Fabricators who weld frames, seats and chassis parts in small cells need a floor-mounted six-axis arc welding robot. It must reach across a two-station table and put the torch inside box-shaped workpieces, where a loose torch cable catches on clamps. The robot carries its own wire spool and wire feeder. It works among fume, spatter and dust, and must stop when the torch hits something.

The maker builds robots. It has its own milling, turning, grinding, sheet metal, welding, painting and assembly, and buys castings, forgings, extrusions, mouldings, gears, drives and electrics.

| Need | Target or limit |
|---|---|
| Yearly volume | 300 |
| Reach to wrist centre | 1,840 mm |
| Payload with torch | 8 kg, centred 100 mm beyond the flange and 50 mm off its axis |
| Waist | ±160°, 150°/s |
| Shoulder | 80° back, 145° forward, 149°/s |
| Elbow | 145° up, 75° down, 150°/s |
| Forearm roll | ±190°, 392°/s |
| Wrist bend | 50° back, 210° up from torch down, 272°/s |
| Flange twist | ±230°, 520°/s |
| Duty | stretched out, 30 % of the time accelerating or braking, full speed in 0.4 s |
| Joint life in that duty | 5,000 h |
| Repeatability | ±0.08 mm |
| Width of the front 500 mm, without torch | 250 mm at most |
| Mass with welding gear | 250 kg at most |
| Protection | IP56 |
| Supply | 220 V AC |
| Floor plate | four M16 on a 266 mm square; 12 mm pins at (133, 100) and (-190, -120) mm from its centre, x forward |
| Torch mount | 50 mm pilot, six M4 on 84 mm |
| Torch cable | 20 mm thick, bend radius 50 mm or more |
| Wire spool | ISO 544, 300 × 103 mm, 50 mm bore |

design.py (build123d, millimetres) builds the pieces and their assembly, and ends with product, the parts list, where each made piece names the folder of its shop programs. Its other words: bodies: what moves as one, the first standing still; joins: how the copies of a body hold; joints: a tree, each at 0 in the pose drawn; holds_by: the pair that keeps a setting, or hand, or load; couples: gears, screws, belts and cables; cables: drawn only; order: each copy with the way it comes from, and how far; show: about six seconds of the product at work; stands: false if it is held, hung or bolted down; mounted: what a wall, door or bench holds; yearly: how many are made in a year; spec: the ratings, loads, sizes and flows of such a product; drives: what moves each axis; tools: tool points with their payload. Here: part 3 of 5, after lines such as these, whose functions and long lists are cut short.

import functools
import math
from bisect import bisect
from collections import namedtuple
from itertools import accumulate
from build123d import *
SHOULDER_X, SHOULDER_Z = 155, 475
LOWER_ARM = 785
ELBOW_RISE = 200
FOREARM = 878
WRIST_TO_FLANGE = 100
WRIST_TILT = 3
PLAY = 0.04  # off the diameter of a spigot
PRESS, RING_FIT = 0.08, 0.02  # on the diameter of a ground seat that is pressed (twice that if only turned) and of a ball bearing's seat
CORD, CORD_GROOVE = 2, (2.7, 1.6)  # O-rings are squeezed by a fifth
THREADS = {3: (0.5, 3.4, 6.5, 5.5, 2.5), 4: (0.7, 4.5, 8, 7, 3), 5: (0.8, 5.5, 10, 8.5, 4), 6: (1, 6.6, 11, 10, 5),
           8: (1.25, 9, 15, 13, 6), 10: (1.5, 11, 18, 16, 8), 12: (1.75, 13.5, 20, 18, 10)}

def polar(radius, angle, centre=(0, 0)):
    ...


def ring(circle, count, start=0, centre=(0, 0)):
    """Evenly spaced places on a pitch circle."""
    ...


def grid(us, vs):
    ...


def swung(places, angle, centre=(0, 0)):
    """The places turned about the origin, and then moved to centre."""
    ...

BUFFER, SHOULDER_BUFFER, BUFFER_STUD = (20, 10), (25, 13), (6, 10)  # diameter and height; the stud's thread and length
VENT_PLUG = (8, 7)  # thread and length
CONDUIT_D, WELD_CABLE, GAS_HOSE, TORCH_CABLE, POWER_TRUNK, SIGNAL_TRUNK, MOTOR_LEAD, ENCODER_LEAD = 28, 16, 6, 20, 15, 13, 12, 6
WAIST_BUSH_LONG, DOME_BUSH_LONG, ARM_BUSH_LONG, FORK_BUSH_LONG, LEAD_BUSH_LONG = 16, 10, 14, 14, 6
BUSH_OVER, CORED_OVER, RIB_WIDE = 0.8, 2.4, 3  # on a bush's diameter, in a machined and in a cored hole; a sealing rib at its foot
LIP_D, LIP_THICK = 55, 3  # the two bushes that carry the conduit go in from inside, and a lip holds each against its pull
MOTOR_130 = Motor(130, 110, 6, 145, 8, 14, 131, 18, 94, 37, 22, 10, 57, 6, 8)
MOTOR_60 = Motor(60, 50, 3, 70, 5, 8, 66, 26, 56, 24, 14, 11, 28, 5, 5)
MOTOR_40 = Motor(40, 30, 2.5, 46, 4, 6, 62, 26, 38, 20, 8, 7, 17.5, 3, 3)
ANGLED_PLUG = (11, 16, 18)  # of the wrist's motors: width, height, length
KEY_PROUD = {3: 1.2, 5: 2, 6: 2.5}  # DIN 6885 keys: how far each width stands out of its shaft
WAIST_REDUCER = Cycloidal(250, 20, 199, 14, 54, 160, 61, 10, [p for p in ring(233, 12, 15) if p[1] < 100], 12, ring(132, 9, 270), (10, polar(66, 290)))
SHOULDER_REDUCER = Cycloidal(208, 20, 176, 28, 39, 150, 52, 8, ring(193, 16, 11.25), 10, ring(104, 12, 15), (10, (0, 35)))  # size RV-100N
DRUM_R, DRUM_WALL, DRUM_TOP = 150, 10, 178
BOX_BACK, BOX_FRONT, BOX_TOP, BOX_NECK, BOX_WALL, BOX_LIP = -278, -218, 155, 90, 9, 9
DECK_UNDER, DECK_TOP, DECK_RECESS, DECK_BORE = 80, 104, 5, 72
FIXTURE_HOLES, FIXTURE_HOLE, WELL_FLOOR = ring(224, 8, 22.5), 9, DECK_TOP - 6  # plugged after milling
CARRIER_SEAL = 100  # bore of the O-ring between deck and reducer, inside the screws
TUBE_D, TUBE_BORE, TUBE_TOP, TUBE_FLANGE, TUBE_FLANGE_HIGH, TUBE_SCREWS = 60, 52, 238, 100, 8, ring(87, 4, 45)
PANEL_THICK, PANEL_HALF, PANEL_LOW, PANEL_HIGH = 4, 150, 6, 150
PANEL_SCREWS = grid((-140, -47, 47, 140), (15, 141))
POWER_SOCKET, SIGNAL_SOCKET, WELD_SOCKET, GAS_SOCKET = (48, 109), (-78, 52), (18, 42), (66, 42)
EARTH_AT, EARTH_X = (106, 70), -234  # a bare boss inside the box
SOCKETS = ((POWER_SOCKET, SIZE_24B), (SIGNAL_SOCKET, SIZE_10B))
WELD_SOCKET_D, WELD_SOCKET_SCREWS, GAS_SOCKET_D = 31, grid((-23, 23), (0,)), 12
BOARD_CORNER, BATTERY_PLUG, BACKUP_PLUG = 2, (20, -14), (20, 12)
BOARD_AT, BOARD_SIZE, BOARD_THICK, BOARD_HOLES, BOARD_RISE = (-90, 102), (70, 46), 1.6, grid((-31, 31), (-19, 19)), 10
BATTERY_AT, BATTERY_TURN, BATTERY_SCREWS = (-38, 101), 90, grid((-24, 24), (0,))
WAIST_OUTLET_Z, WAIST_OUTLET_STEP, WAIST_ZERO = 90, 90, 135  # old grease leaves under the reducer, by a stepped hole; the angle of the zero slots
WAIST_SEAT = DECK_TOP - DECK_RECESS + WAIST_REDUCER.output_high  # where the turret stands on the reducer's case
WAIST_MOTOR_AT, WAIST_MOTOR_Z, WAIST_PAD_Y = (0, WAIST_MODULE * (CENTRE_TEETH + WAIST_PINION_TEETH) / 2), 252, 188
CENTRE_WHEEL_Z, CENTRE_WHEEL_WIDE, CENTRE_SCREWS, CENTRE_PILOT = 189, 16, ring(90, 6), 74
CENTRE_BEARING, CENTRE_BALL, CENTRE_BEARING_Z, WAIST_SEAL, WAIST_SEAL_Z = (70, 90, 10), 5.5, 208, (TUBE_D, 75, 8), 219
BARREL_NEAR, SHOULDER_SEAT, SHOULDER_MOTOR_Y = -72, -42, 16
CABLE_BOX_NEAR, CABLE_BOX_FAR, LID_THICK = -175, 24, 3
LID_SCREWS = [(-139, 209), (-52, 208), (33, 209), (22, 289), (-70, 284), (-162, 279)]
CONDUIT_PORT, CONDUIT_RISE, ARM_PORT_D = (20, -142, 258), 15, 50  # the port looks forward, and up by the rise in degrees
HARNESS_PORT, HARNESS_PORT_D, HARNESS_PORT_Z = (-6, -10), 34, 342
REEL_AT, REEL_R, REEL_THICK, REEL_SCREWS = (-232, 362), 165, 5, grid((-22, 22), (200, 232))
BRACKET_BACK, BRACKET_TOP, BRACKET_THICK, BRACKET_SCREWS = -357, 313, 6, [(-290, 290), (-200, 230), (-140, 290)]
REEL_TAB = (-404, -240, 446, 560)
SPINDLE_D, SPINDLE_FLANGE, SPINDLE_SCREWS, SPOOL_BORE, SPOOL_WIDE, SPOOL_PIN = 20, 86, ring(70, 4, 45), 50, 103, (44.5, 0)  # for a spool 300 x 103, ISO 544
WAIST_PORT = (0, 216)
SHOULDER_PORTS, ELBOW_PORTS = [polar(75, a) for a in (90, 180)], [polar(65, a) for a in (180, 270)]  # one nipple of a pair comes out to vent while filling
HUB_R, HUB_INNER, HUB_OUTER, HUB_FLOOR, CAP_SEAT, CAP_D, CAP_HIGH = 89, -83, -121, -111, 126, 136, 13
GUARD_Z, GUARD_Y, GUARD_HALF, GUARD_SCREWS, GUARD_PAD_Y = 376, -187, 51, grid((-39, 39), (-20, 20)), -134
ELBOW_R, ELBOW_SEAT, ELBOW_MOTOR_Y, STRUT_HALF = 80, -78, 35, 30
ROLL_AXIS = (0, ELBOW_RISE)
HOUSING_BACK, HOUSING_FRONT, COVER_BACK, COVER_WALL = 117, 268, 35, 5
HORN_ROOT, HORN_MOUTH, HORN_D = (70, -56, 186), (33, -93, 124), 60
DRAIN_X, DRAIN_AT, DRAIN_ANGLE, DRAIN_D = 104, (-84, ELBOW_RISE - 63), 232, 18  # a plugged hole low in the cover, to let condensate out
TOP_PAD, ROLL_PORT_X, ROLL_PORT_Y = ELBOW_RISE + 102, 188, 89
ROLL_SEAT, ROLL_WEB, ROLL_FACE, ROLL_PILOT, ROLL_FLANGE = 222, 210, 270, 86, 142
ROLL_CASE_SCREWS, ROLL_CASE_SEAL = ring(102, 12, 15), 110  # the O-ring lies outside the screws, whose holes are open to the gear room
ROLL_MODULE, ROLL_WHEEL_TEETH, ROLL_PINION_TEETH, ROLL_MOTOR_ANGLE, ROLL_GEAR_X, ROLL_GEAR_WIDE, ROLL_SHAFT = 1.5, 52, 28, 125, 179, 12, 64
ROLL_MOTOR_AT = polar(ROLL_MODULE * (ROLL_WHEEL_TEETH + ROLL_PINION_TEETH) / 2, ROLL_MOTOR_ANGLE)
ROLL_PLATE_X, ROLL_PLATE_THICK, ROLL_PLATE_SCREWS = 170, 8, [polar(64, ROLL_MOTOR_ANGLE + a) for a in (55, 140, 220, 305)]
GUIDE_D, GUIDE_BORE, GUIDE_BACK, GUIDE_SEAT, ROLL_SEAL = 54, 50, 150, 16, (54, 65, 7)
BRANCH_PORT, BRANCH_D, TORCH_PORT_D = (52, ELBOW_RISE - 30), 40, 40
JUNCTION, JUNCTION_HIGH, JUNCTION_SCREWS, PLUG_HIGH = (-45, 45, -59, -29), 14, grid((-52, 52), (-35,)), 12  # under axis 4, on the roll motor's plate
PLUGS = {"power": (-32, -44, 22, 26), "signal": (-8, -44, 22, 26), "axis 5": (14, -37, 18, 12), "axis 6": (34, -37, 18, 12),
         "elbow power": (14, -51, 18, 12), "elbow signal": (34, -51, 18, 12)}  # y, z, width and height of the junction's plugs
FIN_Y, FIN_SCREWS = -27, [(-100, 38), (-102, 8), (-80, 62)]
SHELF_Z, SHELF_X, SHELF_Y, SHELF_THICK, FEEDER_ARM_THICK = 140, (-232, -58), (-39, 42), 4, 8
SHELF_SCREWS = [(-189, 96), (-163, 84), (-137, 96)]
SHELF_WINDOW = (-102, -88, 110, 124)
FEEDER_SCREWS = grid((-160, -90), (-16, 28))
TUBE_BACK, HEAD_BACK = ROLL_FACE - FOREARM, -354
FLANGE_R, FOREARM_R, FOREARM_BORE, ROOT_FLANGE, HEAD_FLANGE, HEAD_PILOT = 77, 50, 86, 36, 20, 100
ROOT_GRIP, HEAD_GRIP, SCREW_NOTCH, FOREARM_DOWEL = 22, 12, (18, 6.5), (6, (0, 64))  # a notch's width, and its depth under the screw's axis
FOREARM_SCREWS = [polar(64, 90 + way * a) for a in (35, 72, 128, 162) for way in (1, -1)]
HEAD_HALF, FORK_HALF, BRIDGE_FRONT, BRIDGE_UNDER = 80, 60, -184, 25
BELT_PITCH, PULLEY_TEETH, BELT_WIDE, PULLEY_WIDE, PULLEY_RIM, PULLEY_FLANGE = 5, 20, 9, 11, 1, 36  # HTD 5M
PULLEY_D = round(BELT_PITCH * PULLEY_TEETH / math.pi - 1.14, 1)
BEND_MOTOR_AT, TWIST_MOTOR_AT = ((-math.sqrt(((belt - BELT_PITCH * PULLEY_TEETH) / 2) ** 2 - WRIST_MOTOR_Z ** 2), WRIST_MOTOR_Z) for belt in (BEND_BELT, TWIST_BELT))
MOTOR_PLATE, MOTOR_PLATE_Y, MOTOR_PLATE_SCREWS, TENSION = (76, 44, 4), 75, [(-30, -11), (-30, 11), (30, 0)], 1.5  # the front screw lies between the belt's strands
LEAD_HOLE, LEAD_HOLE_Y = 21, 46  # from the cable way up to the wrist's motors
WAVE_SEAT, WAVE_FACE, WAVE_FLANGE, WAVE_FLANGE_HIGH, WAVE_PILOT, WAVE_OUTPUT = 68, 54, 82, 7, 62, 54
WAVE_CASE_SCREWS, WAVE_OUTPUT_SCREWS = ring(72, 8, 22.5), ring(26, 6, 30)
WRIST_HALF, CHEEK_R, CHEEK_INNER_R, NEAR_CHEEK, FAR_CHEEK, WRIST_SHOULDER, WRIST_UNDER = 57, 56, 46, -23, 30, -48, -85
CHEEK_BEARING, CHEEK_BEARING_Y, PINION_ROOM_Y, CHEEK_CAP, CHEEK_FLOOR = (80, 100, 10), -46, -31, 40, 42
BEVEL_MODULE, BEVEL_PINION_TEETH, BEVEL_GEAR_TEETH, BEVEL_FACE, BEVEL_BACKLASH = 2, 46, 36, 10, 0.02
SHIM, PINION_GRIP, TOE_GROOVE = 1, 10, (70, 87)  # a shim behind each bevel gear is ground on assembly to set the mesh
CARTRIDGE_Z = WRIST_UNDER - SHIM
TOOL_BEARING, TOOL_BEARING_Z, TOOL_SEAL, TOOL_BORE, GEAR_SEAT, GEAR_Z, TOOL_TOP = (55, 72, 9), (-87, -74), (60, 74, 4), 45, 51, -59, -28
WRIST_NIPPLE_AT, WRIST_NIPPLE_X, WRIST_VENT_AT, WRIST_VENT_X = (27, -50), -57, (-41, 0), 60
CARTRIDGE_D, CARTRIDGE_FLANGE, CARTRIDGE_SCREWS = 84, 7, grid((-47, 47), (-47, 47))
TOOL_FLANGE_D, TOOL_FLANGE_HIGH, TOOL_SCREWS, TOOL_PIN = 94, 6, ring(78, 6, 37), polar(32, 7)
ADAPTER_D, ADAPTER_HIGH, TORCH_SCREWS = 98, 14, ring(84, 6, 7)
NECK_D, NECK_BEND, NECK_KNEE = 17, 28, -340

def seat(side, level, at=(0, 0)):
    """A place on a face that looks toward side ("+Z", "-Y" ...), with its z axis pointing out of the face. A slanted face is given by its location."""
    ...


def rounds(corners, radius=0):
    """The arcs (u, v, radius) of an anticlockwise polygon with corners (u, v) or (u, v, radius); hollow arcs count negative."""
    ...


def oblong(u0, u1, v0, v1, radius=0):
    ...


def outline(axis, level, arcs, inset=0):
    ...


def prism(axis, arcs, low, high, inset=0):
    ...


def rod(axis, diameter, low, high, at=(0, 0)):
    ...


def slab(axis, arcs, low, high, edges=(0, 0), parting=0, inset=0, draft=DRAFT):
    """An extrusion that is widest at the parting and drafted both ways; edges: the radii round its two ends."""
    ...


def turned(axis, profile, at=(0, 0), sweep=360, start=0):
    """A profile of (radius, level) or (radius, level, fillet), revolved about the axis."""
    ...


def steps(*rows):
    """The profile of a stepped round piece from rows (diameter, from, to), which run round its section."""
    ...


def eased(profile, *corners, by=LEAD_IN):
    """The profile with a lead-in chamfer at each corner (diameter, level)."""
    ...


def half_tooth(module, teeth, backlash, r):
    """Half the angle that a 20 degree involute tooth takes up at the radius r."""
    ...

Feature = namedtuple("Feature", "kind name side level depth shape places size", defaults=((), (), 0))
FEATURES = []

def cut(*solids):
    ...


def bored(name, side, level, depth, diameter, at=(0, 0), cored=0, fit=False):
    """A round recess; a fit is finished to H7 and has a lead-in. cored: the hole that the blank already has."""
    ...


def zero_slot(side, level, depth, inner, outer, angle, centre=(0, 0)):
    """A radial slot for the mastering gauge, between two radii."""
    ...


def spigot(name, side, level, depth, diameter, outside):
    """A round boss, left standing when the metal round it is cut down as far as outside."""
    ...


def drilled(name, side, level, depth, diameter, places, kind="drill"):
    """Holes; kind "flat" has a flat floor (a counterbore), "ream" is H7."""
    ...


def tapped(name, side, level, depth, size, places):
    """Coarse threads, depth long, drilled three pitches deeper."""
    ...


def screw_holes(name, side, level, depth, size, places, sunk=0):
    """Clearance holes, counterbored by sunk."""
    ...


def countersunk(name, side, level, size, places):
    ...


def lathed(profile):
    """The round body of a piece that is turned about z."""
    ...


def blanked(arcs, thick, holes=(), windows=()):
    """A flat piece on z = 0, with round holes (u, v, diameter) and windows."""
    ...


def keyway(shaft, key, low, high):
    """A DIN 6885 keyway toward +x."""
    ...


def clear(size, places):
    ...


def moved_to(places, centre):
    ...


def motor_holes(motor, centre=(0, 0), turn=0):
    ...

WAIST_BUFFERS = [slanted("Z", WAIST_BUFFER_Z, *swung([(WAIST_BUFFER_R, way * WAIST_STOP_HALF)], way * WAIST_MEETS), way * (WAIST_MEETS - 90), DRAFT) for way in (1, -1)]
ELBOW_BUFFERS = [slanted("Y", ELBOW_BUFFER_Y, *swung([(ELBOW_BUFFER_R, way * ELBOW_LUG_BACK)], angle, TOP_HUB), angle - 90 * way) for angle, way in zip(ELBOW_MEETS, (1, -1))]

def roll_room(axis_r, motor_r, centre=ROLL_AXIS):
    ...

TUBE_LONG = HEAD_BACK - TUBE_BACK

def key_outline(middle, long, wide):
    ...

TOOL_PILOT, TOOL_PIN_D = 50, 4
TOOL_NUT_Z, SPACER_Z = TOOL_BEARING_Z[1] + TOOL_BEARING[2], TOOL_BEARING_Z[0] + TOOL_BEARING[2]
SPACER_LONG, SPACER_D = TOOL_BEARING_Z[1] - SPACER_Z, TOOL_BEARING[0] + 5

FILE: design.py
def make_torch_adapter():
    with BuildPart() as adapter:
        profile = steps((ADAPTER_D, -ADAPTER_HIGH, 0), (TOOL_PILOT - PLAY, 0, 2.5), (TOOL_BORE, 2.5, 3 - ADAPTER_HIGH), (TOOL_PILOT, 3 - ADAPTER_HIGH, -ADAPTER_HIGH))
        lathed(eased(profile, (ADAPTER_D, 0), (ADAPTER_D, -ADAPTER_HIGH), (TOOL_PILOT - PLAY, 2.5), (TOOL_PILOT, -ADAPTER_HIGH)))
        screw_holes("flange screws", "-Z", -ADAPTER_HIGH, ADAPTER_HIGH + 1, 4, TOOL_SCREWS, 7.5)
        tapped("torch screws", "-Z", -ADAPTER_HIGH, 9, 4, TORCH_SCREWS)
        drilled("locating pin", "-Z", -ADAPTER_HIGH, ADAPTER_HIGH + 1, TOOL_PIN_D + 0.1, [TOOL_PIN])
    return adapter.part


# ---------------------------------------------------------------- milled pieces
def outlined(arcs, low, high):
    """The outside of a piece that is milled from plate."""
    FEATURES.append(Feature("outline", "outline", "+Z", high, high - low, arcs))
    add(prism("Z", arcs, low, high))


def cartridge_outline():
    """A square, drawn in between its four screw lugs."""
    side = [(-14, -WRIST_HALF - 27, -30), (14, -WRIST_HALF - 27, -30), (WRIST_HALF - 12, 12 - WRIST_HALF, 12)]
    return [(*swung([arc[:2]], angle)[0], arc[2]) for angle in range(0, 360, 90) for arc in side]


def make_bearing_cartridge():
    """z = 0 is the face that bears on the shim."""
    top, middle, bore = GEAR_Z - CARTRIDGE_Z, SPACER_Z - CARTRIDGE_Z, TOOL_BEARING[1] - RING_FIT
    seal = TOOL_BEARING_Z[0] - 1 - CARTRIDGE_Z
    with BuildPart() as cartridge:
        outlined(cartridge_outline(), -CARTRIDGE_FLANGE, top)
        spigot("spigot", "+Z", top, top, CARTRIDGE_D - PLAY, 156)
        bored("through bore", "+Z", top, top - middle + 1, bore - 5)
        bored("upper bearing seat", "+Z", top, top - middle - SPACER_LONG, bore, cored=bore - 5, fit=True)
        bored("seal seat", "-Z", -CARTRIDGE_FLANGE, seal + CARTRIDGE_FLANGE, TOOL_SEAL[1], fit=True)
        bored("lower bearing seat", "-Z", seal, middle - seal, bore, fit=True)
        screw_holes("screws", "-Z", -CARTRIDGE_FLANGE, CARTRIDGE_FLANGE + 1, 4, CARTRIDGE_SCREWS, 4)
        zero_slot("-Z", -CARTRIDGE_FLANGE, 4, TOOL_FLANGE_D / 2 - 2, WRIST_HALF, 180)
    return cartridge.part


def make_roll_motor_plate():
    with BuildPart() as plate:
        outlined(roll_room(69.9, 40.9, (0, 0)), 0, ROLL_PLATE_THICK)
        bored("seal seat", "+Z", ROLL_PLATE_THICK, ROLL_SEAL[2], ROLL_SEAL[1], fit=True)
        bored("guide tube way", "+Z", ROLL_PLATE_THICK - ROLL_SEAL[2], 2, GUIDE_D + 2)
        bored("motor seat", "+Z", ROLL_PLATE_THICK, ROLL_PLATE_THICK + 1, MOTOR_60.pilot, ROLL_MOTOR_AT, fit=True)
        tapped("motor screws", "+Z", ROLL_PLATE_THICK, ROLL_PLATE_THICK + 2, MOTOR_60.screw, motor_holes(MOTOR_60, ROLL_MOTOR_AT, ROLL_MOTOR_ANGLE))
        screw_holes("screws", "+Z", ROLL_PLATE_THICK, ROLL_PLATE_THICK + 1, 4, ROLL_PLATE_SCREWS)
        tapped("junction screws", "+Z", ROLL_PLATE_THICK, ROLL_PLATE_THICK + 2, 4, JUNCTION_SCREWS)
    return plate.part


# ---------------------------------------------------------------- sheet and plate
SOCKET_SCREWS = [*(p for at, (_, places) in SOCKETS for p in moved_to(places, at)), *moved_to(WELD_SOCKET_SCREWS, WELD_SOCKET)]


def make_connector_panel():
    with BuildPart() as panel:
        blanked(oblong(-PANEL_HALF, PANEL_HALF, PANEL_LOW, PANEL_HIGH, 6), PANEL_THICK,
                [*clear(5, PANEL_SCREWS), (*WELD_SOCKET, WELD_SOCKET_D + 0.5), (*GAS_SOCKET, GAS_SOCKET_D + 0.5)],
                [oblong(u - wide / 2, u + wide / 2, v - high / 2, v + high / 2, 2) for (u, v), ((wide, high), _) in SOCKETS])
        tapped("socket screws", "+Z", PANEL_THICK, PANEL_THICK + 2, 4, SOCKET_SCREWS)
        tapped("battery screws", "+Z", PANEL_THICK, PANEL_THICK + 2, 3, swung(BATTERY_SCREWS, BATTERY_TURN, BATTERY_AT))
        drilled("standoff holes", "+Z", PANEL_THICK, PANEL_THICK + 1, 4.2, moved_to(BOARD_HOLES, BOARD_AT))
    return panel.part


def make_turret_lid():
    with BuildPart() as lid:
        blanked(rounds([(-146, 201, 7), (43, 201, 7), (31, 298, 9), (20, 311, 9), (2, 309, 12), (-24, 291, 25), (-142, 286, 2), (-142, 294, 3), (-167, 293, 4), (-172, 276, 12)]), LID_THICK, clear(4, LID_SCREWS))
        countersunk("screws", "+Z", LID_THICK, 4, LID_SCREWS)
    return lid.part


def make_reel_plate():
    x0, x1, z0, z1 = REEL_TAB
    with BuildPart() as plate:
        blanked([(*REEL_AT, REEL_R), (-120, 165, -30), (30, 189, 10), (30, 236, 10), (-58, 266, -20), (*REEL_AT, REEL_R - 0.01), (x1 + 30, z1 - 9, -22), (x1 - 10, z1 - 8, 8),
                 (x0 + 10, z1 - 10, 10), (x0 + 6, z0 + 3, 6), (x0 + 7, z0 - 22, -8)], REEL_THICK,
                [*clear(8, REEL_SCREWS), *clear(6, [*BRACKET_SCREWS, *moved_to(SPINDLE_SCREWS, REEL_AT)]), (*WAIST_PORT, 18)])
    return plate.part


def make_reel_bracket():
    """Doubles the reel plate from the turret's pad to under the spool."""
    corners = [(BRACKET_BACK, BRACKET_TOP), (BRACKET_BACK, 264), (-250, 200), (-110, 194), (40, 180), (40, 246), (-70, 246, 20), (-100, BRACKET_TOP)]
    with BuildPart() as bracket:
        blanked(rounds(corners, 4), BRACKET_THICK, [*clear(8, REEL_SCREWS), (*WAIST_PORT, 18)])
        tapped("plate screws", "+Z", BRACKET_THICK, BRACKET_THICK + 2, 6, BRACKET_SCREWS)
    return bracket.part


def make_pinion_shim():
    with BuildPart() as shim:
        blanked([(0, 0, WAVE_OUTPUT / 2 - 0.5)], SHIM, [(0, 0, 12), *clear(5, WAVE_OUTPUT_SCREWS)])
    return shim.part


def make_cartridge_shim():
    with BuildPart() as shim:
        blanked(cartridge_outline(), SHIM, [(0, 0, CARTRIDGE_D + 0.5), *clear(4, CARTRIDGE_SCREWS)])
    return shim.part


def make_feeder_arm():
    with BuildPart() as arm:
        blanked(rounds([(-201, 112), (-201, 57), (-175, 28), (-118, -6), (-91, -6), (-84, 31), (-62, 64), (-66, 112)], 5), FEEDER_ARM_THICK, clear(8, FIN_SCREWS))
        tapped("shelf screws", "+Z", FEEDER_ARM_THICK, FEEDER_ARM_THICK + 2, 6, SHELF_SCREWS)
    return arm.part


SHELF_BEND_R = 4
SHELF_WEB = [(SHELF_X[0], 104, 4), (-205, 76, 4), (-124, 76, 4), (SHELF_X[1], 108, 4)]  # its lower edge


def make_feeder_shelf():
    (x0, x1), (y0, y1), outer = SHELF_X, SHELF_Y, SHELF_BEND_R + SHELF_THICK
    with BuildPart() as shelf:
        angle = [(y0, 60), (y0 + SHELF_THICK, 60), (y0 + SHELF_THICK, SHELF_Z - SHELF_THICK, SHELF_BEND_R), (y1, SHELF_Z - SHELF_THICK), (y1, SHELF_Z), (y0, SHELF_Z, outer)]
        add(prism("X", rounds(angle), x0, x1))
        add(prism("Y", rounds([*SHELF_WEB, (x1, SHELF_Z + 5), (x0, SHELF_Z + 5)]), y0 - 5, y1 + 5), mode=Mode.INTERSECT)
        cut(*(rod("Y", THREADS[6][1], y0 - 1, y0 + SHELF_THICK + 1, at) for at in SHELF_SCREWS))
        cut(prism("Y", oblong(*SHELF_WINDOW, 2), y0 - 1, y0 + SHELF_THICK + 1))
        cut(*(rod("Z", THREADS[6][1], SHELF_Z - SHELF_THICK - 1, SHELF_Z + 1, at) for at in FEEDER_SCREWS))
    return shelf.part


WRIST_MOTOR_SCREWS = motor_holes(MOTOR_40)[::2]


def make_wrist_motor_plate():
    long, wide, thick = MOTOR_PLATE
    slots = [[(u + way * TENSION, v, THREADS[4][1] / 2) for way in (-1, 1)] for u, v in MOTOR_PLATE_SCREWS]
    with BuildPart() as plate:
        blanked(oblong(-long / 2, long / 2, -wide / 2, wide / 2, 4), thick, [(0, 0, MOTOR_40.pilot + 0.3)], slots)
        tapped("motor screws", "+Z", thick, thick + 2, MOTOR_40.screw, WRIST_MOTOR_SCREWS)
    return plate.part


def make_pulley_flange():
    with BuildPart() as flange:
        blanked([(0, 0, PULLEY_FLANGE / 2)], PULLEY_RIM, clear(3, [(0, 0)]))
    return flange.part


def make_battery_board():
    long, wide = BOARD_SIZE
    with BuildPart() as board:
        with BuildSketch():
            RectangleRounded(long, wide, BOARD_CORNER)
            with Locations(BOARD_HOLES):
                Circle(1.6, mode=Mode.SUBTRACT)
        extrude(amount=BOARD_THICK)
    return board.part


# ---------------------------------------------------------------- bought parts
def holes(diameter, low, high, places):
    cut(*(rod("Z", diameter, low, high, at) for at in places))


def threads(size, start, end, places, male=False, pitch=None):
    return [{"male": male, "d": size, "pitch": pitch or THREADS[size][0], "from": [*at, start], "to": [*at, end]} for at in places]


@functools.cache
def make_screw(standard, size, length):
    """The origin is under the head, or on top of a countersunk one; the shank points to -z."""
    _, _, _, head, key = THREADS[size]
    tip = min(0.12 * size, 0.6)
    high, crown = {"ISO4762": (size, [(size / 2, 0), (head / 2, 0), (head / 2, 0.9 * size), (head / 2 - 0.09 * size, size)]),
                   "ISO7380": (0.55 * size, [(size / 2, 0), (0.95 * size, 0), (0.95 * size, 0.08 * size), (0.8 * size, 0.28 * size), (0.4 * size, 0.55 * size)]),
                   "ISO10642": (0, [(size / 2, -0.62 * size), (size, -0.12 * size), (size, 0)])}[standard]
    with BuildPart() as screw:
        add(turned("Z", [(0, -length), (size / 2 - tip, -length), (size / 2, tip - length), *crown, (0, high)]))
        with BuildSketch(Plane.XY.offset(high)):
            RegularPolygon(key / 2 * (1 if standard == "ISO4762" else 0.78), 6, major_radius=False)
        extrude(amount=-0.55 * max(high, 0.55 * size), mode=Mode.SUBTRACT)
    return screw.part


def make_ring(bore, outside, wide):
    with BuildPart() as part:
        with BuildSketch():
            Circle(outside / 2)
            Circle(bore / 2, mode=Mode.SUBTRACT)
        extrude(amount=wide)
    return part.part


def make_inner_ring(bore, outside, wide):
    race = bore + (outside - bore) * 0.32
    with BuildPart() as part:
        add(turned("Z", eased(steps((race, 0, wide), (bore, wide, 0)), (bore, 0), (bore, wide), by=0.5)))
    return part.part


def make_outer_ring(bore, outside, wide):
    """With its balls and seals."""
    race, lip = bore + (outside - bore) * 0.32 + 0.06, outside - (outside - bore) * 0.32
    with BuildPart() as part:
        add(turned("Z", eased(steps((outside, 0, wide), (lip, wide, wide - 0.3), (race, wide - 0.3, 0.3), (lip, 0.3, 0)), (outside, 0), (outside, wide), by=0.5)))
    return part.part


def ball_track(play=0):
    """The centre bearing's balls run in a deep groove, which keeps its outer ring on the inner one."""
    bore, outside, wide = CENTRE_BEARING
    return Solid.make_torus((bore + outside) / 4, (CENTRE_BALL + play) / 2, Plane.XY.offset(wide / 2))


def make_centre_inner_ring():
    with BuildPart() as part:
        add(make_inner_ring(*CENTRE_BEARING))
        cut(ball_track(0.06))
    return part.part


def make_centre_outer_ring():
    with BuildPart() as part:
        add([make_outer_ring(*CENTRE_BEARING), ball_track()])
    return part.part


def make_lip_seal(bore, outside, wide):
    with BuildPart() as seal:
        add(turned("Z", steps((outside, 0, wide), (outside - 3, wide, 1.5), (bore + 3, 1.5, wide - 1), (bore, wide - 1, 0))))
    return seal.part


def make_o_ring(bore):
    with BuildPart() as o_ring:
        Torus((bore + CORD) / 2, CORD / 2)
    return o_ring.part


def keyed_shaft(motor):
    """The shaft's end with its key and its tapped centre; levels count from the motor's flange."""
    add(turned("Z", eased([(0, motor.collar), *steps((motor.shaft - 0.02, motor.collar, motor.shaft_end)), (0, motor.shaft_end)], (motor.shaft, motor.shaft_end))))
    long = motor.shaft_end - motor.collar - 3
    add(prism("X", key_outline((motor.collar + motor.shaft_end) / 2, long, motor.key - 0.02), motor.shaft / 4, motor.shaft / 2 + KEY_PROUD[motor.key]))
    holes(motor.end_screw, motor.shaft_end - 2.6 * motor.end_screw, motor.shaft_end, [(0, 0)])


def shaft_thread(motor, shift=0):
    return threads(motor.end_screw, motor.shaft_end + shift, motor.shaft_end + shift - 2.6 * motor.end_screw, [(0, 0)])


def motor_section(motor, inset=0):
    """The square frame, notched at its corners for the screws."""
    half, notch = motor.frame / 2 - inset, motor.circle / math.sqrt(8) - THREADS[motor.screw][3] / 2 - 0.8
    quarter = [(half, notch), (notch, notch), (notch, half)]
    return rounds([(u * c - v * s, u * s + v * c) for c, s in ((1, 0), (0, 1), (-1, 0), (0, -1)) for u, v in quarter], motor.frame / 40)


def make_motor_stator(motor):
    """z = 0 is the flange's face; the shaft points to +z."""
    half, bore = motor.frame / 2, 0.5 * motor.frame
    with BuildPart() as stator:
        add(prism("Z", oblong(-half, half, -half, half, 0.1 * motor.frame), -motor.flange, 0))
        add(prism("Z", motor_section(motor), -motor.stator, -motor.flange))
        add(turned("Z", eased([(0, 0), *steps((motor.pilot - PLAY, 0, motor.pilot_high)), (0, motor.pilot_high)], (motor.pilot, motor.pilot_high))))
        cut(rod("Z", motor.shaft + 4.1, -motor.stator, motor.pilot_high), rod("Z", bore + 1, 8 - motor.stator, -motor.flange - 4))
        if motor.frame > 50:
            cut(make_ring(motor.pilot, motor.pilot + 2 * CORD_GROOVE[0], CORD_GROOVE[1]).moved(Pos(0, 0, -CORD_GROOVE[1])))
        holes(THREADS[motor.screw][1], -motor.flange, 0, motor_holes(motor))
    return stator.part


def make_motor_rotor(motor):
    back = -motor.stator - motor.brake - motor.encoder / 2
    with BuildPart() as rotor:
        journal, disc = motor.shaft + 4, -motor.stator - motor.brake / 2
        add(turned("Z", [(0, back), *steps((journal, back, disc - 2), (0.6 * motor.frame, disc - 2, disc + 2), (journal, disc + 2, 9 - motor.stator),
                                           (0.5 * motor.frame, 9 - motor.stator, -motor.flange - 5), (journal, -motor.flange - 5, motor.collar)), (0, motor.collar)]))
        keyed_shaft(motor)
    return rotor.part


def motor_plugs(motor):
    """Where the power and the encoder lead leave: the mouth of each plug, and the way that it looks."""
    end = -motor.stator - motor.brake - motor.encoder
    rise = min(0.15 * motor.frame, 16) * (1 if motor.frame > 100 else 0.6)
    return [(Vector(motor.frame / 2 + rise, 0, -motor.stator - motor.brake / 2), Vector(1, 0, 0)), (Vector(motor.encoder_d / 2 + rise, 0, end + motor.encoder / 2), Vector(1, 0, 0))]


def plug(motor, which):
    mouth, way = motor_plugs(motor)[which]
    radius = min(0.1 * motor.frame + 2, motor.brake / 2 - 1.5) - 1.5 * which
    add(Solid.make_cylinder(radius, min(0.15 * motor.frame, 16) + 2 if motor.frame > 100 else 7, Plane(mouth, z_dir=-way)))


def make_motor_brake(motor):
    back, middle = -motor.stator - motor.brake, -motor.stator - motor.brake / 2
    half, notch = motor.frame / 2, motor.circle / math.sqrt(8) - THREADS[motor.screw][3] / 2 - 0.8
    with BuildPart() as brake:
        add(prism("Z", oblong(-half, half, -notch, notch, motor.frame / 40), back, -motor.stator))
        add(rod("Z", motor.encoder_d, back, -motor.stator))
        cut(rod("Z", motor.shaft + 5, back, -motor.stator), rod("Z", 0.6 * motor.frame + 1, middle - 2.3, middle + 2.3))
        if motor.frame > 50:
            plug(motor, 0)
    return brake.part


def make_motor_encoder(motor):
    front = -motor.stator - motor.brake
    with BuildPart() as encoder:
        add(turned("Z", [(0, front - motor.encoder), (motor.encoder_d / 2, front - motor.encoder, motor.frame / 25), (motor.encoder_d / 2, front),
                         *steps((motor.shaft + 5, front, front - motor.encoder / 2 - 1)), (0, front - motor.encoder / 2 - 1)]))
        if motor.frame > 50:
            plug(motor, 1)
        else:  # two angled plugs, pushed on from the end
            wide, high, long = ANGLED_PLUG
            add([prism("Z", oblong(u, u + wide, -high / 2, high / 2, 1.5), front - motor.encoder - long, front - motor.encoder) for u in (0.5, -0.5 - wide)])
    return encoder.part


def facing_down(reducer, places):
    return [(u, -v) for u, v in places] if reducer is WAIST_REDUCER else places


def ring_gear(reducer):
    """The band of needles between the two main bearings: its bore, and its two ends."""
    middle = (reducer.nose - reducer.back) / 2
    return reducer.output - 8, middle - 9, middle + 9


def make_reducer_case(reducer, sunk=0):
    bore, low, high = ring_gear(reducer)
    nose = [(reducer.pilot - 1, reducer.flange_high, reducer.nose)] if reducer.nose > reducer.flange_high else []
    with BuildPart() as case:
        add(turned("Z", eased(steps((reducer.pilot - PLAY, -reducer.back, CORD_GROOVE[1]), (reducer.pilot + 2 * CORD_GROOVE[0], CORD_GROOVE[1], 0), (reducer.flange, 0, reducer.flange_high), *nose,
                                    (reducer.output + 0.1, reducer.nose, high), (bore, high, low), (reducer.output + 0.1, low, -reducer.back)), (reducer.pilot, -reducer.back))))
        holes(THREADS[reducer.case_screw][1], 0, reducer.flange_high, facing_down(reducer, reducer.case_holes))
        if sunk:
            holes(THREADS[reducer.case_screw][2], reducer.flange_high - sunk, reducer.flange_high, reducer.case_holes)
    return case.part


def carrier_threads(reducer):
    return threads(reducer.output_screw, reducer.output_high, reducer.output_high - 2 * reducer.output_screw, facing_down(reducer, reducer.output_holes))


def make_reducer_carrier(reducer, *middle):
    """middle: rows (diameter, from, to) of the room for the input gear."""
    bore, low, high = ring_gear(reducer)
    with BuildPart() as carrier:
        add(turned("Z", eased([(0, 1 - reducer.back), *steps((reducer.output - PLAY, 1 - reducer.back, low - 0.05), (bore - 0.1, low - 0.05, high + 0.05), (reducer.output - PLAY, high + 0.05, reducer.output_high)),
                               (0, reducer.output_high)], (reducer.output, reducer.output_high))))
        cut(*(rod("Z", *row) for row in middle))
        if reducer is WAIST_REDUCER:
            cut(make_ring(CARRIER_SEAL, CARRIER_SEAL + 2 * CORD_GROOVE[0], CORD_GROOVE[1]).moved(Pos(0, 0, reducer.output_high - CORD_GROOVE[1])))
        holes(reducer.output_screw, reducer.output_high - 2 * reducer.output_screw, reducer.output_high, facing_down(reducer, reducer.output_holes))
        size, at = reducer.dowel
        holes(size, reducer.output_high - size, reducer.output_high, facing_down(reducer, [at]))
    return carrier.part


CENTRE_GEAR_D, CENTRE_GEAR_FACE = 84, WAIST_SEAT - CENTRE_WHEEL_Z
SHOULDER_STEM, ELBOW_STEM = (24, 29), (20, 48)  # of the input gears: diameter, length


def make_centre_gear():
    with BuildPart() as gear:
        add(turned("Z", steps((CENTRE_PILOT - PLAY, CENTRE_GEAR_FACE - 2.5, CENTRE_GEAR_FACE), (104, CENTRE_GEAR_FACE, CENTRE_GEAR_FACE + 14), (CENTRE_GEAR_D, CENTRE_GEAR_FACE + 14, 20), (TUBE_D + 4, 20, CENTRE_GEAR_FACE - 2.5))))
        holes(6, CENTRE_GEAR_FACE, CENTRE_GEAR_FACE + 13, CENTRE_SCREWS)
    return gear.part


def make_input_gear(motor, stem):
    """Levels count from the motor's flange."""
    first, end = motor.collar + 1, motor.shaft_end + stem[1]
    with BuildPart() as gear:
        add(turned("Z", steps((motor.shaft + 15, first, motor.shaft_end + 3), (stem[0], motor.shaft_end + 3, end), (THREADS[motor.end_screw][1], end, motor.shaft_end), (motor.shaft, motor.shaft_end, first))))
        keyway(motor.shaft, motor.key, first, motor.shaft_end)
    return gear.part


ROLL_LONG = ROLL_FACE - ROLL_SEAT


def make_roll_case():
    with BuildPart() as case:
        add(turned("Z", eased(steps((ROLL_PILOT - PLAY, -4, 0), (120, 0, 33), (104.1, 33, 18), (88, 18, 4), (ROLL_SHAFT + 4.1, 4, -4)), (ROLL_PILOT, -4))))
        cut(make_ring(ROLL_CASE_SEAL, ROLL_CASE_SEAL + 2 * CORD_GROOVE[0], CORD_GROOVE[1]))
        holes(5, 0, 11, ROLL_CASE_SCREWS)
    return case.part


def make_roll_output():
    """Its bore leaves the end of the hollow input shaft open, where an anvil backs it while the roll wheel is pressed on."""
    with BuildPart() as output:
        add(turned("Z", eased(steps((87.9, 5, 18.1), (104, 18.1, 33.1), (ROLL_FLANGE, 33.1, ROLL_LONG), (HEAD_PILOT - PLAY, ROLL_LONG, ROLL_LONG + 3.5), (ROLL_SHAFT + 4.1, ROLL_LONG + 3.5, 34), (85, 34, 5)),
                              (HEAD_PILOT, ROLL_LONG + 3.5))))
        holes(6, 33, ROLL_LONG, FOREARM_SCREWS)
        holes(FOREARM_DOWEL[0], ROLL_LONG - FOREARM_DOWEL[0], ROLL_LONG, FOREARM_DOWEL[1:])
    return output.part


def make_roll_generator():
    end = ROLL_GEAR_X - ROLL_SEAT
    with BuildPart() as generator:
        add(turned("Z", eased(steps((ROLL_SHAFT + PRESS / 2, end, end + ROLL_GEAR_WIDE), (ROLL_SHAFT + 4, end + ROLL_GEAR_WIDE, 6), (84.8, 6, 16), (ROLL_SHAFT + 4, 16, 41), (GUIDE_D + 2, 41, end)), (ROLL_SHAFT, end))))
    return generator.part


WAVE_LONG, WAVE_SHIFT = WAVE_SEAT - WAVE_FACE, MOTOR_PLATE_Y - WAVE_SEAT


def make_wave_case():
    """The flat strain-wave units of the wrist: z = 0 is the mounting face, the output looks to +z."""
    with BuildPart() as case:
        add(turned("Z", eased(steps((60, -13, -WAVE_FLANGE_HIGH), (WAVE_FLANGE, -WAVE_FLANGE_HIGH, 0), (WAVE_PILOT - PLAY, 0, 8), (WAVE_OUTPUT + 0.06, 8, 0), (46, 0, -9), (12.1, -9, -13)), (WAVE_PILOT, 8))))
        holes(THREADS[4][1], -WAVE_FLANGE_HIGH, 0, WAVE_CASE_SCREWS)
    return case.part


def make_wave_output():
    with BuildPart() as output:
        add(turned("Z", eased([*steps((45.9, -8, 0.1), (WAVE_OUTPUT - PLAY, 0.1, WAVE_LONG), (12, WAVE_LONG, WAVE_LONG - 3)), (0, WAVE_LONG - 3), (0, 0), *steps((44, 0, -8))], (WAVE_OUTPUT, WAVE_LONG))))
        holes(5, WAVE_LONG - 11, WAVE_LONG, WAVE_OUTPUT_SCREWS)
    return output.part


def make_wave_generator():
    """Its shaft is that of the wrist motors, and its levels count alike."""
    with BuildPart() as generator:
        add(turned("Z", [(0, 1 - WAVE_SHIFT), *steps((43.8, 1 - WAVE_SHIFT, 8 - WAVE_SHIFT), (12, 8 - WAVE_SHIFT, MOTOR_40.collar)), (0, MOTOR_40.collar)]))
        keyed_shaft(MOTOR_40)
    return generator.part


def bevel(teeth, mate, bore, *back):
    """A straight bevel gear with its apex at the origin; back: rows (diameter, to) behind the teeth."""
    radius, high = BEVEL_MODULE * teeth / 2, BEVEL_MODULE * mate / 2
    cone, inner = math.atan2(radius, high), 1 - BEVEL_FACE / math.hypot(radius, high)
    on_back = lambda rise, half: Vector(radius + BEVEL_MODULE * rise * math.cos(cone), BEVEL_MODULE * half, high - BEVEL_MODULE * rise * math.sin(cone))
    pitch = radius / math.cos(cone)  # of the spur gear whose teeth it has at its heel
    on_flank = [polar(r, half_tooth(BEVEL_MODULE, 2 * pitch / BEVEL_MODULE, BEVEL_BACKLASH / 2, r)) for r in (pitch + BEVEL_MODULE * rise for rise in (-1.6, -1, -0.5, 0, 0.5, 1))]
    flank = [((u - pitch) / BEVEL_MODULE, v / BEVEL_MODULE) for u, v in on_flank]  # height over the pitch cone and half thickness, in modules
    section_points = [on_back(rise, -half) for rise, half in flank] + [on_back(rise, half) for rise, half in flank[::-1]]
    tooth = Solid.make_loft([Wire.make_polygon([p * size for p in section_points]) for size in (inner, 1)], ruled=True)
    toe, heel = on_back(-1.25, 0) * (inner - 0.01), on_back(-1.25, 0) * 1.01
    levels = [heel.Z + 3, *(to for _, to in back)]
    add(turned("Z", [(bore / 2, toe.Z), (toe.X, toe.Z), (heel.X, heel.Z), (heel.X, levels[0]), *steps(*((d, start, to) for (d, to), start in zip(back, levels))), (bore / 2, levels[-1])]))
    with PolarLocations(0, teeth):
        add(tooth)


def make_bevel_pinion():
    bore, _, wide = CHEEK_BEARING
    with BuildPart() as gear:
        bevel(BEVEL_PINION_TEETH, BEVEL_GEAR_TEETH, 12, (bore + 5, -CHEEK_BEARING_Y), (bore + RING_FIT, wide - CHEEK_BEARING_Y))
        cut(rod("Z", WAVE_OUTPUT, WAVE_FACE - SHIM, WRIST_HALF), rod("Z", TOE_GROOVE[0] + 2, 25, 2 - PINION_ROOM_Y))
        places = swung(WAVE_OUTPUT_SCREWS, 90)
        holes(THREADS[5][1], 25, WRIST_HALF, places)
        holes(THREADS[5][2], 25, WAVE_FACE - SHIM - PINION_GRIP, places)
    return gear.part


def make_bevel_gear():
    with BuildPart() as gear:
        bevel(BEVEL_GEAR_TEETH, BEVEL_PINION_TEETH, GEAR_SEAT, (TOOL_BEARING[0] + 5, -GEAR_Z))
    return gear.part


def make_belt(motor_at):
    span = [(0, 0, PULLEY_D / 2 + 0.02), (-math.hypot(*motor_at), 0, PULLEY_D / 2 + 0.02)]
    with BuildPart() as belt:
        extrude(Face(outline("Z", 0, span, -1.7), [outline("Z", 0, span)]), BELT_WIDE, dir=(0, 0, 1))
    return belt.part


def make_pin(diameter, long):
    with BuildPart() as pin:
        add(turned("Z", eased([(0, 0), *steps((diameter, 0, long)), (0, long)], (diameter, 0), (diameter, long))))
    return pin.part


def make_buffer(across, high):
    size, long = BUFFER_STUD
    with BuildPart() as buffer:
        add(turned("Z", [(0, -long), *steps((size, -long, 0)), (across / 2, 0), (across / 2, high, 1.5), (0, high)]))
    return buffer.part


def make_vent_plug():
    """z = 0 is its outer end."""
    size, long = VENT_PLUG
    with BuildPart() as vent_plug:
        add(turned("Z", eased([(0, -long), *steps((size, -long, 0)), (0, 0)], (size, -long), (size, 0))))
        with BuildSketch():
            RegularPolygon(size / 4, 6, major_radius=False)
        extrude(amount=-long / 2, mode=Mode.SUBTRACT)
    return vent_plug.part


def hexagon(across, low, high):
    add(prism("Z", rounds(ring(across / math.cos(math.pi / 6), 6), 0.4), low, high))

def make_grease_nipple():
    with BuildPart() as nipple:
        add(turned("Z", [(0, -5.5), (3, -5.5), (3, 0), (2.2, 0), (2.2, 6), (3.2, 8, 1.5), (2, 11), (0, 11)]))
        hexagon(7, 0, 3.5)
    return nipple.part


def chamfered(across, low, high, by):
    return turned("Z", eased([(0, low), *steps((across, low, high)), (0, high)], (across, low), (across, high), by=by))


def make_bush(hole, long, ways, over=CORED_OVER, ribs=0, lip=None):
    """A split rubber insert; it is larger than its hole, which so shuts it on the cables. With little rubber round its ways, only its ribs are. lip: the level at which its lip starts."""
    proud = 0 if ribs else over
    with BuildPart() as bush:
        add(chamfered(hole + proud, 0, long, proud / 2 + 0.6))
        for middle in (long * (k + 0.5) / ribs for k in range(ribs)):
            add(chamfered(hole + over, middle - RIB_WIDE / 2, middle + RIB_WIDE / 2, over / 2))
        if lip is not None:
            add(rod("Z", LIP_D, lip, lip + LIP_THICK))
        cut(*(rod("Z", d, -LIP_THICK, long + LIP_THICK, at) for *at, d in ways))
    return bush.part


def make_drain_plug():
    across, inner = DRAIN_D + BUSH_OVER, -COVER_WALL - 2
    with BuildPart() as drain_plug:
        add(turned("Z", eased([(0, inner), *steps((across, inner, 0)), (0, 0)], (across, inner), (across, 0), by=1)))
    return drain_plug.part


def make_hole_plug():
    with BuildPart() as hole_plug:
        add(turned("Z", [(0, -8), (FIXTURE_HOLE / 2 - 0.4, -8), *steps((FIXTURE_HOLE + 1.4, -6, -3), (FIXTURE_HOLE, -2.5, 0), (FIXTURE_HOLE + 3, 0, 1.5)), (0, 1.5)]))
    return hole_plug.part


def make_ring_terminal():
    with BuildPart() as terminal:
        add(prism("Z", [(0, 0, 5), (11, 0, 2.5)], 0, 1))
        holes(5.3, 0, 1, [(0, 0)])
    return terminal.part


def make_socket(size):
    """Bulkhead housing with its insert and its two locking levers."""
    (wide, high), places = size
    end = wide / 2 + 1
    with BuildPart() as socket:
        add(prism("Z", oblong(places[0][0] - 5, places[-1][0] + 5, -21.5, 21.5, 4), 0, 4))
        add(prism("Z", oblong(-end, end, -21.5, 21.5, 5), 4, 29))
        add(prism("Z", oblong(1 - wide / 2, wide / 2 - 1, 1 - high / 2, high / 2 - 1, 3), -16, 0))
        add([prism("Y", [(way * (end - 20), 16, 5), (way * (end - 8), 32, 4)], *span) for way in (1, -1) for span in ((21.5, 28.5), (-28.5, -21.5))])
        cut(prism("Z", oblong(4 - end, end - 4, -17.5, 17.5, 3), 14, 29))
        holes(2.5, 4, 14, grid(range(9 - 9 * int(end / 9), 9 * int(end / 9), 9), (-10, 0, 10)))
        holes(THREADS[4][1], 0, 4, places)
    return socket.part


def make_junction():
    """With its six plugs in; z = 0 is its foot, and the plugs look to -z."""
    with BuildPart() as junction:
        add(prism("Z", oblong(*JUNCTION, 3), -JUNCTION_HIGH, 0))
        add(prism("Z", [(*at, 5.5) for at in JUNCTION_SCREWS], -3, 0))
        add([prism("Z", oblong(u - wide / 2, u + wide / 2, v - high / 2, v + high / 2, 2), -JUNCTION_HIGH - PLUG_HIGH, -JUNCTION_HIGH) for u, v, wide, high in PLUGS.values()])
        holes(THREADS[4][1], -3, 0, JUNCTION_SCREWS)
    return junction.part


SPOOL_FACE = 18  # of the hub's flange, from the reel plate


def make_reel_spindle():
    with BuildPart() as spindle:
        add(turned("Z", [(0, 0), *steps((SPINDLE_FLANGE, 0, 10), (SPINDLE_D, 10, 110), (SPINDLE_D + 14, 110, 120)), (0, 120)]))
        holes(6, 0, 10, SPINDLE_SCREWS)
    return spindle.part


def make_spool_hub():
    """With its flange, drive pin and hand nut; the brake's spring and washers lie under the spindle's head."""
    end = SPOOL_FACE + SPOOL_WIDE
    with BuildPart() as hub:
        add(turned("Z", steps((120, 10.1, SPOOL_FACE), (SPOOL_BORE, SPOOL_FACE, end), (76, end, end + 16), (SPOOL_BORE - 8, end + 16, 109.9), (SPINDLE_D + 0.2, 109.9, 10.1))))
        add(rod("Z", 9, SPOOL_FACE, SPOOL_FACE + 16, SPOOL_PIN))
        cut(*(rod("Z", 12, end + 4, end + 16, at) for at in ring(80, 8)))
    return hub.part


def make_weld_socket():
    with BuildPart() as socket:
        add(turned("Z", [(0, -28), *steps((16, -28, -16), (WELD_SOCKET_D, -16, 0), (36, 0, 16), (13, 16, -10)), (0, -10)]))
        add(prism("Z", [(-23, 0, 6), (0, 0, 19), (23, 0, 6), (0, 0, 19)], 0, 4) - rod("Z", 13, 0, 4))
        holes(THREADS[4][1], 0, 4, WELD_SOCKET_SCREWS)
    return socket.part


def make_gas_coupling():
    with BuildPart() as coupling:
        add(turned("Z", [(0, -22), *steps((8, -22, -12), (GAS_SOCKET_D, -12, 0), (14, 0, 22)), (0, 22)]))
        hexagon(17, 0, 6)
        holes(5, -22, 22, [(0, 0)])
    return coupling.part


def make_thin_nut():
    with BuildPart() as nut:
        hexagon(18, 0, 6)
        holes(GAS_SOCKET_D, 0, 6, [(0, 0)])
    return nut.part


CELL_D, CELL_LONG, CELL_Z = 14.5, 33.5, 10  # size 2/3 AA


def make_battery_holder():
    with BuildPart() as holder:
        add(prism("Z", oblong(-28, 28, -10, 10, 3), 0, 2))
        add(prism("Z", oblong(-19, 19, -9, 9, 1), 2, CELL_Z + 3))
        cut(prism("X", [(0, z, (CELL_D - 0.2) / 2) for z in (CELL_Z, 2 * CELL_Z)], -CELL_LONG / 2, CELL_LONG / 2))
        holes(THREADS[3][1], 0, 2, BATTERY_SCREWS)
    return holder.part


def make_sealing_cap():
    with BuildPart() as cap:
        add(turned("Z", [(0, 0), *steps((CHEEK_CAP, 0, 4), (CHEEK_CAP - 3, 4, 1.5)), (0, 1.5)]))
    return cap.part


FEED_ROLLS = grid((-180, -143), (ELBOW_RISE - 15.6, ELBOW_RISE + 15.6))


def make_feeder():
    """In the elbow's frame: disc motor at the back, gearbox, pressure knob, and the outlet on axis 4."""
    with BuildPart() as feeder:
        add(turned("X", [(0, -272), (40, -272), (60, -264, 4), (60, -256), (0, -254)], (0, 246)) & prism("X", oblong(-58, 56, 192, 303, 4), -280, -240))
        add(prism("X", oblong(-38, 34, 182, 264, 16), -256, -200))
        add(slab("Y", rounds([(-212, 166), (-92, 162), (-92, 254), (-212, 256)], 14), -42, 22, (4, 0)))
        add(slab("Y", rounds([(-160, 164), (-92, 164), (-92, 250), (-160, 250)], 26), -47, -30, (2, 0)))
        add(prism("X", oblong(-30, 34, 172, 256, 12), -94, -62))
        add(turned("Z", [(0, 250), (11.5, 250), (11.5, 298, 2), (0, 298)], (-168, -22)))
        add(slab("Z", oblong(-172, -78, -26, 38, 5), SHELF_Z, 168, parting=168, draft=3))
        add(turned("X", [(0, -64), *steps((44, -64, -46), (34, -46, -20), (TORCH_CABLE, -20, -30)), (0, -30)], ROLL_AXIS))
        for x, z in ((-204, 252), (-150, 254), (-100, 248), (-156, 168), (-98, 172), (-206, 170)):  # the gearbox's screw bosses
            add(rod("Y", 13, -45, -20, (x, z)))
            cut(rod("Y", 6, -46, -41, (x, z)))
        for at in ((-24, 248), (-24, 226), (10, 252)):
            add(rod("X", 15, -70, -54, at))
        add(prism("Y", oblong(-122, -96, 176, 218, 3), 21, 58))  # power clamp
        for at in FEED_ROLLS:
            add(turned("Y", [(0, 20), (15, 20), (15, 27), (14, 28), (15, 29), (15, 34), (6, 34), (6, 37), (0, 37)], at))
        holes(6, SHELF_Z, SHELF_Z + 14, FEEDER_SCREWS)
    return feeder.part


SENSOR_TOP, SENSOR_GRIP, SENSOR_END, BOOT_END, NUT_END = -WRIST_TO_FLANGE - ADAPTER_HIGH, 5, -175, -227, -287
TORCH_THREAD, TORCH_PITCH, TORCH_THREAD_TOP = 24, 1.5, SENSOR_END + 24


def make_collision_sensor():
    """This and the torch's other parts stand in the wrist's frame, but the gas nozzle and the contact tip in that of NOZZLE."""
    with BuildPart() as sensor:
        add(turned("Z", [(TOOL_BORE / 2, SENSOR_TOP + 2.5), *steps((TOOL_PILOT - PLAY, SENSOR_TOP + 2.5, SENSOR_TOP), (ADAPTER_D, SENSOR_TOP, -127)), *steps((90, -131, -154), (89, -154, -155.5), (90, -155.5, -163)),
                         (45.5, -163), (45.5, SENSOR_END + 3), (44.5, SENSOR_END), *steps((TORCH_THREAD, SENSOR_END, TORCH_THREAD_TOP + 0.5)), (10, TORCH_THREAD_TOP + 0.5), (10, -150), (TOOL_BORE / 2, -150)]))
        cut(*(prism("Z", [(x, y, 4), (1.3 * x, 1.3 * y, 4)], -150, SENSOR_TOP - SENSOR_GRIP) for x, y in TORCH_SCREWS))
        holes(3.8, SENSOR_END, -150, TORCH_SCREWS)  # for the key
        holes(THREADS[4][1], SENSOR_TOP - SENSOR_GRIP, SENSOR_TOP, TORCH_SCREWS)
        cut(rod("X", 7, 41, 50, (-3, -166)))
    return sensor.part


def make_torch_boot():
    with BuildPart() as boot:
        add(turned("Z", [(10, TORCH_THREAD_TOP), *steps((TORCH_THREAD, TORCH_THREAD_TOP, SENSOR_END)), (43, SENSOR_END), (43, -193, 5), (30, -207, 3), (29.5, -222, 4), (23, BOOT_END), (10, BOOT_END)]))
    return boot.part


def make_neck_nut():
    with BuildPart() as nut:
        add(turned("Z", [(10, BOOT_END), (21.5, BOOT_END), (21.5, -250), (16, NUT_END, 1.5), (NECK_D / 2, NUT_END), (NECK_D / 2, -250), (10, -250)]))
        for angle in (-15, -85):
            cut(rod("X", 5, 18, 25, (0, BOOT_END - 6)).moved(Rot(0, 0, angle)))
    return nut.part


NOZZLE = Pos(0, 0, NECK_KNEE) * Rot(0, NECK_BEND, 0)  # z = 0 at the knee, the tip toward -z
NOZZLE_START, NOZZLE_END = -72, -186


def make_torch_neck():
    with BuildPart() as neck:
        with BuildLine() as path:
            FilletPolyline((0, 0, -150), (0, 0, NECK_KNEE), (NOZZLE * Pos(0, 0, -140)).position, radius=80)
        with BuildSketch(Plane.XY.offset(-150)):
            Circle(NECK_D / 2)
            Circle(2.5, mode=Mode.SUBTRACT)
        sweep(path=path.line)
    return neck.part


def make_gas_nozzle():
    with BuildPart() as nozzle:
        add(turned("Z", [(NECK_D / 2, NOZZLE_START), (10.2, NOZZLE_START - 2), (10.2, -84), (9.5, -85), (9.5, -132), (10, -133), (10, -150), (7.8, -155), (7.5, NOZZLE_END), (6, NOZZLE_END), (6, -154), (NECK_D / 2, -148)]))
    return nozzle.part


def make_contact_tip():
    with BuildPart() as tip:
        add(turned("Z", [(0.6, -140), (5, -140), (5, -152), (3.5, -154), (3.5, -180), (2, NOZZLE_END + 1), (0.6, NOZZLE_END + 1)]))
    return tip.part


# ---------------------------------------------------------------- where things stand
FLOOR = Location()
ARM = Pos(SHOULDER_X, 0, SHOULDER_Z)
ELBOW = ARM * Pos(0, 0, LOWER_ARM)
FORE = ELBOW * Pos(FOREARM, 0, ELBOW_RISE)
WRIST = FORE * Rot(0, WRIST_TILT, 0)
FORE_TUBE = FORE * Pos(TUBE_BACK, 0, 0)
PANEL = Pos(BOX_BACK - PANEL_THICK, 0, 0) * seat("+X", 0)  # its z points into the base
BOARD, BATTERY = PANEL * Pos(*BOARD_AT, BOARD_RISE), PANEL * Pos(*BATTERY_AT, PANEL_THICK) * Rot(0, 0, BATTERY_TURN)

REDUCER_1, REDUCER_2, REDUCER_3 = seat("-Z", WAIST_SEAT), ARM * seat("-Y", SHOULDER_SEAT), ELBOW * seat("-Y", ELBOW_SEAT)
REDUCER_4 = ELBOW * seat("+X", ROLL_SEAT, ROLL_AXIS)
ROLL_PLATE = ELBOW * seat("+X", ROLL_PLATE_X - ROLL_PLATE_THICK, ROLL_AXIS)
MOTOR_1 = seat("-Z", WAIST_MOTOR_Z, WAIST_MOTOR_AT) * Rot(0, 0, 90)
MOTOR_2 = ARM * seat("-Y", SHOULDER_MOTOR_Y) * Rot(0, 0, 180)
MOTOR_3 = ELBOW * seat("-Y", ELBOW_MOTOR_Y) * Rot(0, 0, 180)
MOTOR_4 = ROLL_PLATE * Pos(*ROLL_MOTOR_AT) * Rot(0, 0, ROLL_MOTOR_ANGLE + 90)
MOTOR_5, MOTOR_6 = FORE * seat("+Y", MOTOR_PLATE_Y, BEND_MOTOR_AT), FORE * seat("-Y", -MOTOR_PLATE_Y, TWIST_MOTOR_AT)
ROTOR_4 = MOTOR_4 * Rot(0, 0, 90 + 180 / ROLL_PINION_TEETH)  # turned so that the teeth mesh
INPUT_5, INPUT_6 = FORE * seat("+Y", MOTOR_PLATE_Y), FORE * seat("-Y", -MOTOR_PLATE_Y)
PULLEY_SHAFTS = (MOTOR_5, INPUT_5, MOTOR_6, INPUT_6)
REDUCER_6 = WRIST * seat("+Y", -WAVE_FACE)  # the face of its output
CARTRIDGE = WRIST * Pos(0, 0, CARTRIDGE_Z)
FLANGE = WRIST * Pos(0, 0, -WRIST_TO_FLANGE)
BELT_LANE = MOTOR_40.collar + PULLEY_RIM + (PULLEY_WIDE - PULLEY_RIM - BELT_WIDE) / 2
WASHERS = {8: (8.4, 30, 3), 5: (5.3, 20, 2)}  # on the pinions: bore, outside, thickness
WAIST_BUSH, DOME_BUSH = Pos(0, 0, DECK_UNDER - 2), Pos(*HARNESS_PORT, HARNESS_PORT_Z - DOME_BUSH_LONG)
PORT = Pos(CONDUIT_PORT) * Rot(0, -CONDUIT_RISE, 0) * seat("+X", 0) * Rot(0, 0, 180)
HORN = ELBOW * Plane(HORN_MOUTH, x_dir=(1, -1, 0), z_dir=Vector(HORN_ROOT) - Vector(HORN_MOUTH)).location
BRANCH, FORK_BUSH = ELBOW * seat("+X", COVER_BACK - 1, BRANCH_PORT), FORE * seat("+X", HEAD_BACK + 2)
LEAD_BUSHES = [FORE * seat("+Z", BRIDGE_UNDER, at) for at in ((BEND_MOTOR_AT[0], -LEAD_HOLE_Y), (TWIST_MOTOR_AT[0], LEAD_HOLE_Y))]
REEL_FACE = WAIST_PAD_Y + BRACKET_THICK + REEL_THICK
SPINDLE = seat("+Y", REEL_FACE, REEL_AT)
CENTRED = [(0, 0)]


def on(frame, side, level, places=CENTRED):
    return [frame * seat(side, level, at) for at in places]


def flanged(frame, motor, places=None):
    return on(frame, "-Z", -motor.flange, places or motor_holes(motor))


def on_case(frame, reducer, sunk=0):
    return on(frame, "+Z", reducer.flange_high - sunk, facing_down(reducer, reducer.case_holes))


def in_carrier(frame, reducer):
    size, at = reducer.dowel
    return frame * Pos(*facing_down(reducer, [at])[0], reducer.output_high - size)


def dowel_pin(dowel):
    return make_pin(dowel[0], 2 * dowel[0])


ROOT_SEATS, HEAD_SEATS = on(FORE_TUBE, "+X", ROOT_GRIP, FOREARM_SCREWS), on(FORE_TUBE, "-X", TUBE_LONG - HEAD_GRIP, FOREARM_SCREWS)
NIPPLES = [seat("+Y", WAIST_PAD_Y, WAIST_PORT), *on(ARM, "+Y", SHOULDER_MOTOR_Y, SHOULDER_PORTS), *on(ELBOW, "+Y", ELBOW_MOTOR_Y, ELBOW_PORTS),
           ELBOW * seat("+Y", ROLL_PORT_Y, (ROLL_PORT_X, ELBOW_RISE)), WRIST * seat("-X", WRIST_NIPPLE_X, WRIST_NIPPLE_AT)]
VENTS = [seat("+Y", DRUM_R - 2, (0, WAIST_OUTLET_Z)), ELBOW * seat("+Z", TOP_PAD, (ROLL_PORT_X, 0)), WRIST * seat("+X", WRIST_VENT_X, WRIST_VENT_AT)]
BUFFERS = [*WAIST_BUFFERS, *(ARM * place for place in ELBOW_BUFFERS)]

CAP, BUTTON, FLUSH = "ISO4762", "ISO7380", "ISO10642"
# name: standard, thread, length, seats. Cap screws are class 12.9; all but the earth screw go in with threadlocker.
SCREWS = {
    "Panel screw": (CAP, 5, 12, on(PANEL, "-Z", 0, PANEL_SCREWS)),
    "Socket screw": (CAP, 4, 8, on(PANEL, "-Z", -4, SOCKET_SCREWS)),
    "Earth screw": (CAP, 5, 8, on(FLOOR, "-X", EARTH_X - 1, [EARTH_AT])),
    "Board screw": (BUTTON, 3, 6, on(BOARD, "+Z", BOARD_THICK, BOARD_HOLES)),
    "Battery screw": (BUTTON, 3, 6, on(PANEL, "+Z", PANEL_THICK + 2, swung(BATTERY_SCREWS, BATTERY_TURN, BATTERY_AT))),
    "Cable tube screw": (CAP, 5, 16, on(FLOOR, "-Z", DECK_UNDER - TUBE_FLANGE_HIGH, TUBE_SCREWS)),
    "Waist carrier screw": (CAP, 12, 40, on(FLOOR, "-Z", DECK_UNDER, WAIST_REDUCER.output_holes)),
    "Waist case screw": (CAP, 10, 35, on_case(REDUCER_1, WAIST_REDUCER)),
    "Centre wheel screw": (CAP, 6, 20, on(FLOOR, "+Z", CENTRE_WHEEL_Z + CENTRE_WHEEL_WIDE - 6.5, CENTRE_SCREWS)),
    "Waist pinion screw": (CAP, 8, 20, on(MOTOR_1, "+Z", MOTOR_130.shaft_end + 0.5 + WASHERS[8][2])),
    "Waist motor screw": (CAP, 8, 30, flanged(MOTOR_1, MOTOR_130)),
    "Shoulder case screw": (CAP, 8, 35, on_case(REDUCER_2, SHOULDER_REDUCER)),
    "Shoulder gear screw": (CAP, 8, 45, on(MOTOR_2, "+Z", MOTOR_130.shaft_end + SHOULDER_STEM[1])),
    "Shoulder motor screw": (CAP, 8, 30, flanged(MOTOR_2, MOTOR_130)),
    "Lid screw": (FLUSH, 4, 10, on(FLOOR, "-Y", CABLE_BOX_NEAR - LID_THICK, LID_SCREWS)),
    "Reel plate screw": (CAP, 8, 25, on(FLOOR, "+Y", REEL_FACE, REEL_SCREWS)),
    "Reel bracket screw": (CAP, 6, 10, on(FLOOR, "+Y", REEL_FACE, BRACKET_SCREWS)),
    "Spindle screw": (CAP, 6, 14, on(FLOOR, "-Y", REEL_FACE - REEL_THICK, moved_to(SPINDLE_SCREWS, REEL_AT))),
    "Shoulder output screw": (CAP, 10, 35, on(ARM, "-Y", HUB_FLOOR, SHOULDER_REDUCER.output_holes)),
    "Guard screw": (CAP, 6, 55, on(ARM, "+Y", GUARD_PAD_Y - 8, moved_to(GUARD_SCREWS, (0, GUARD_Z)))),
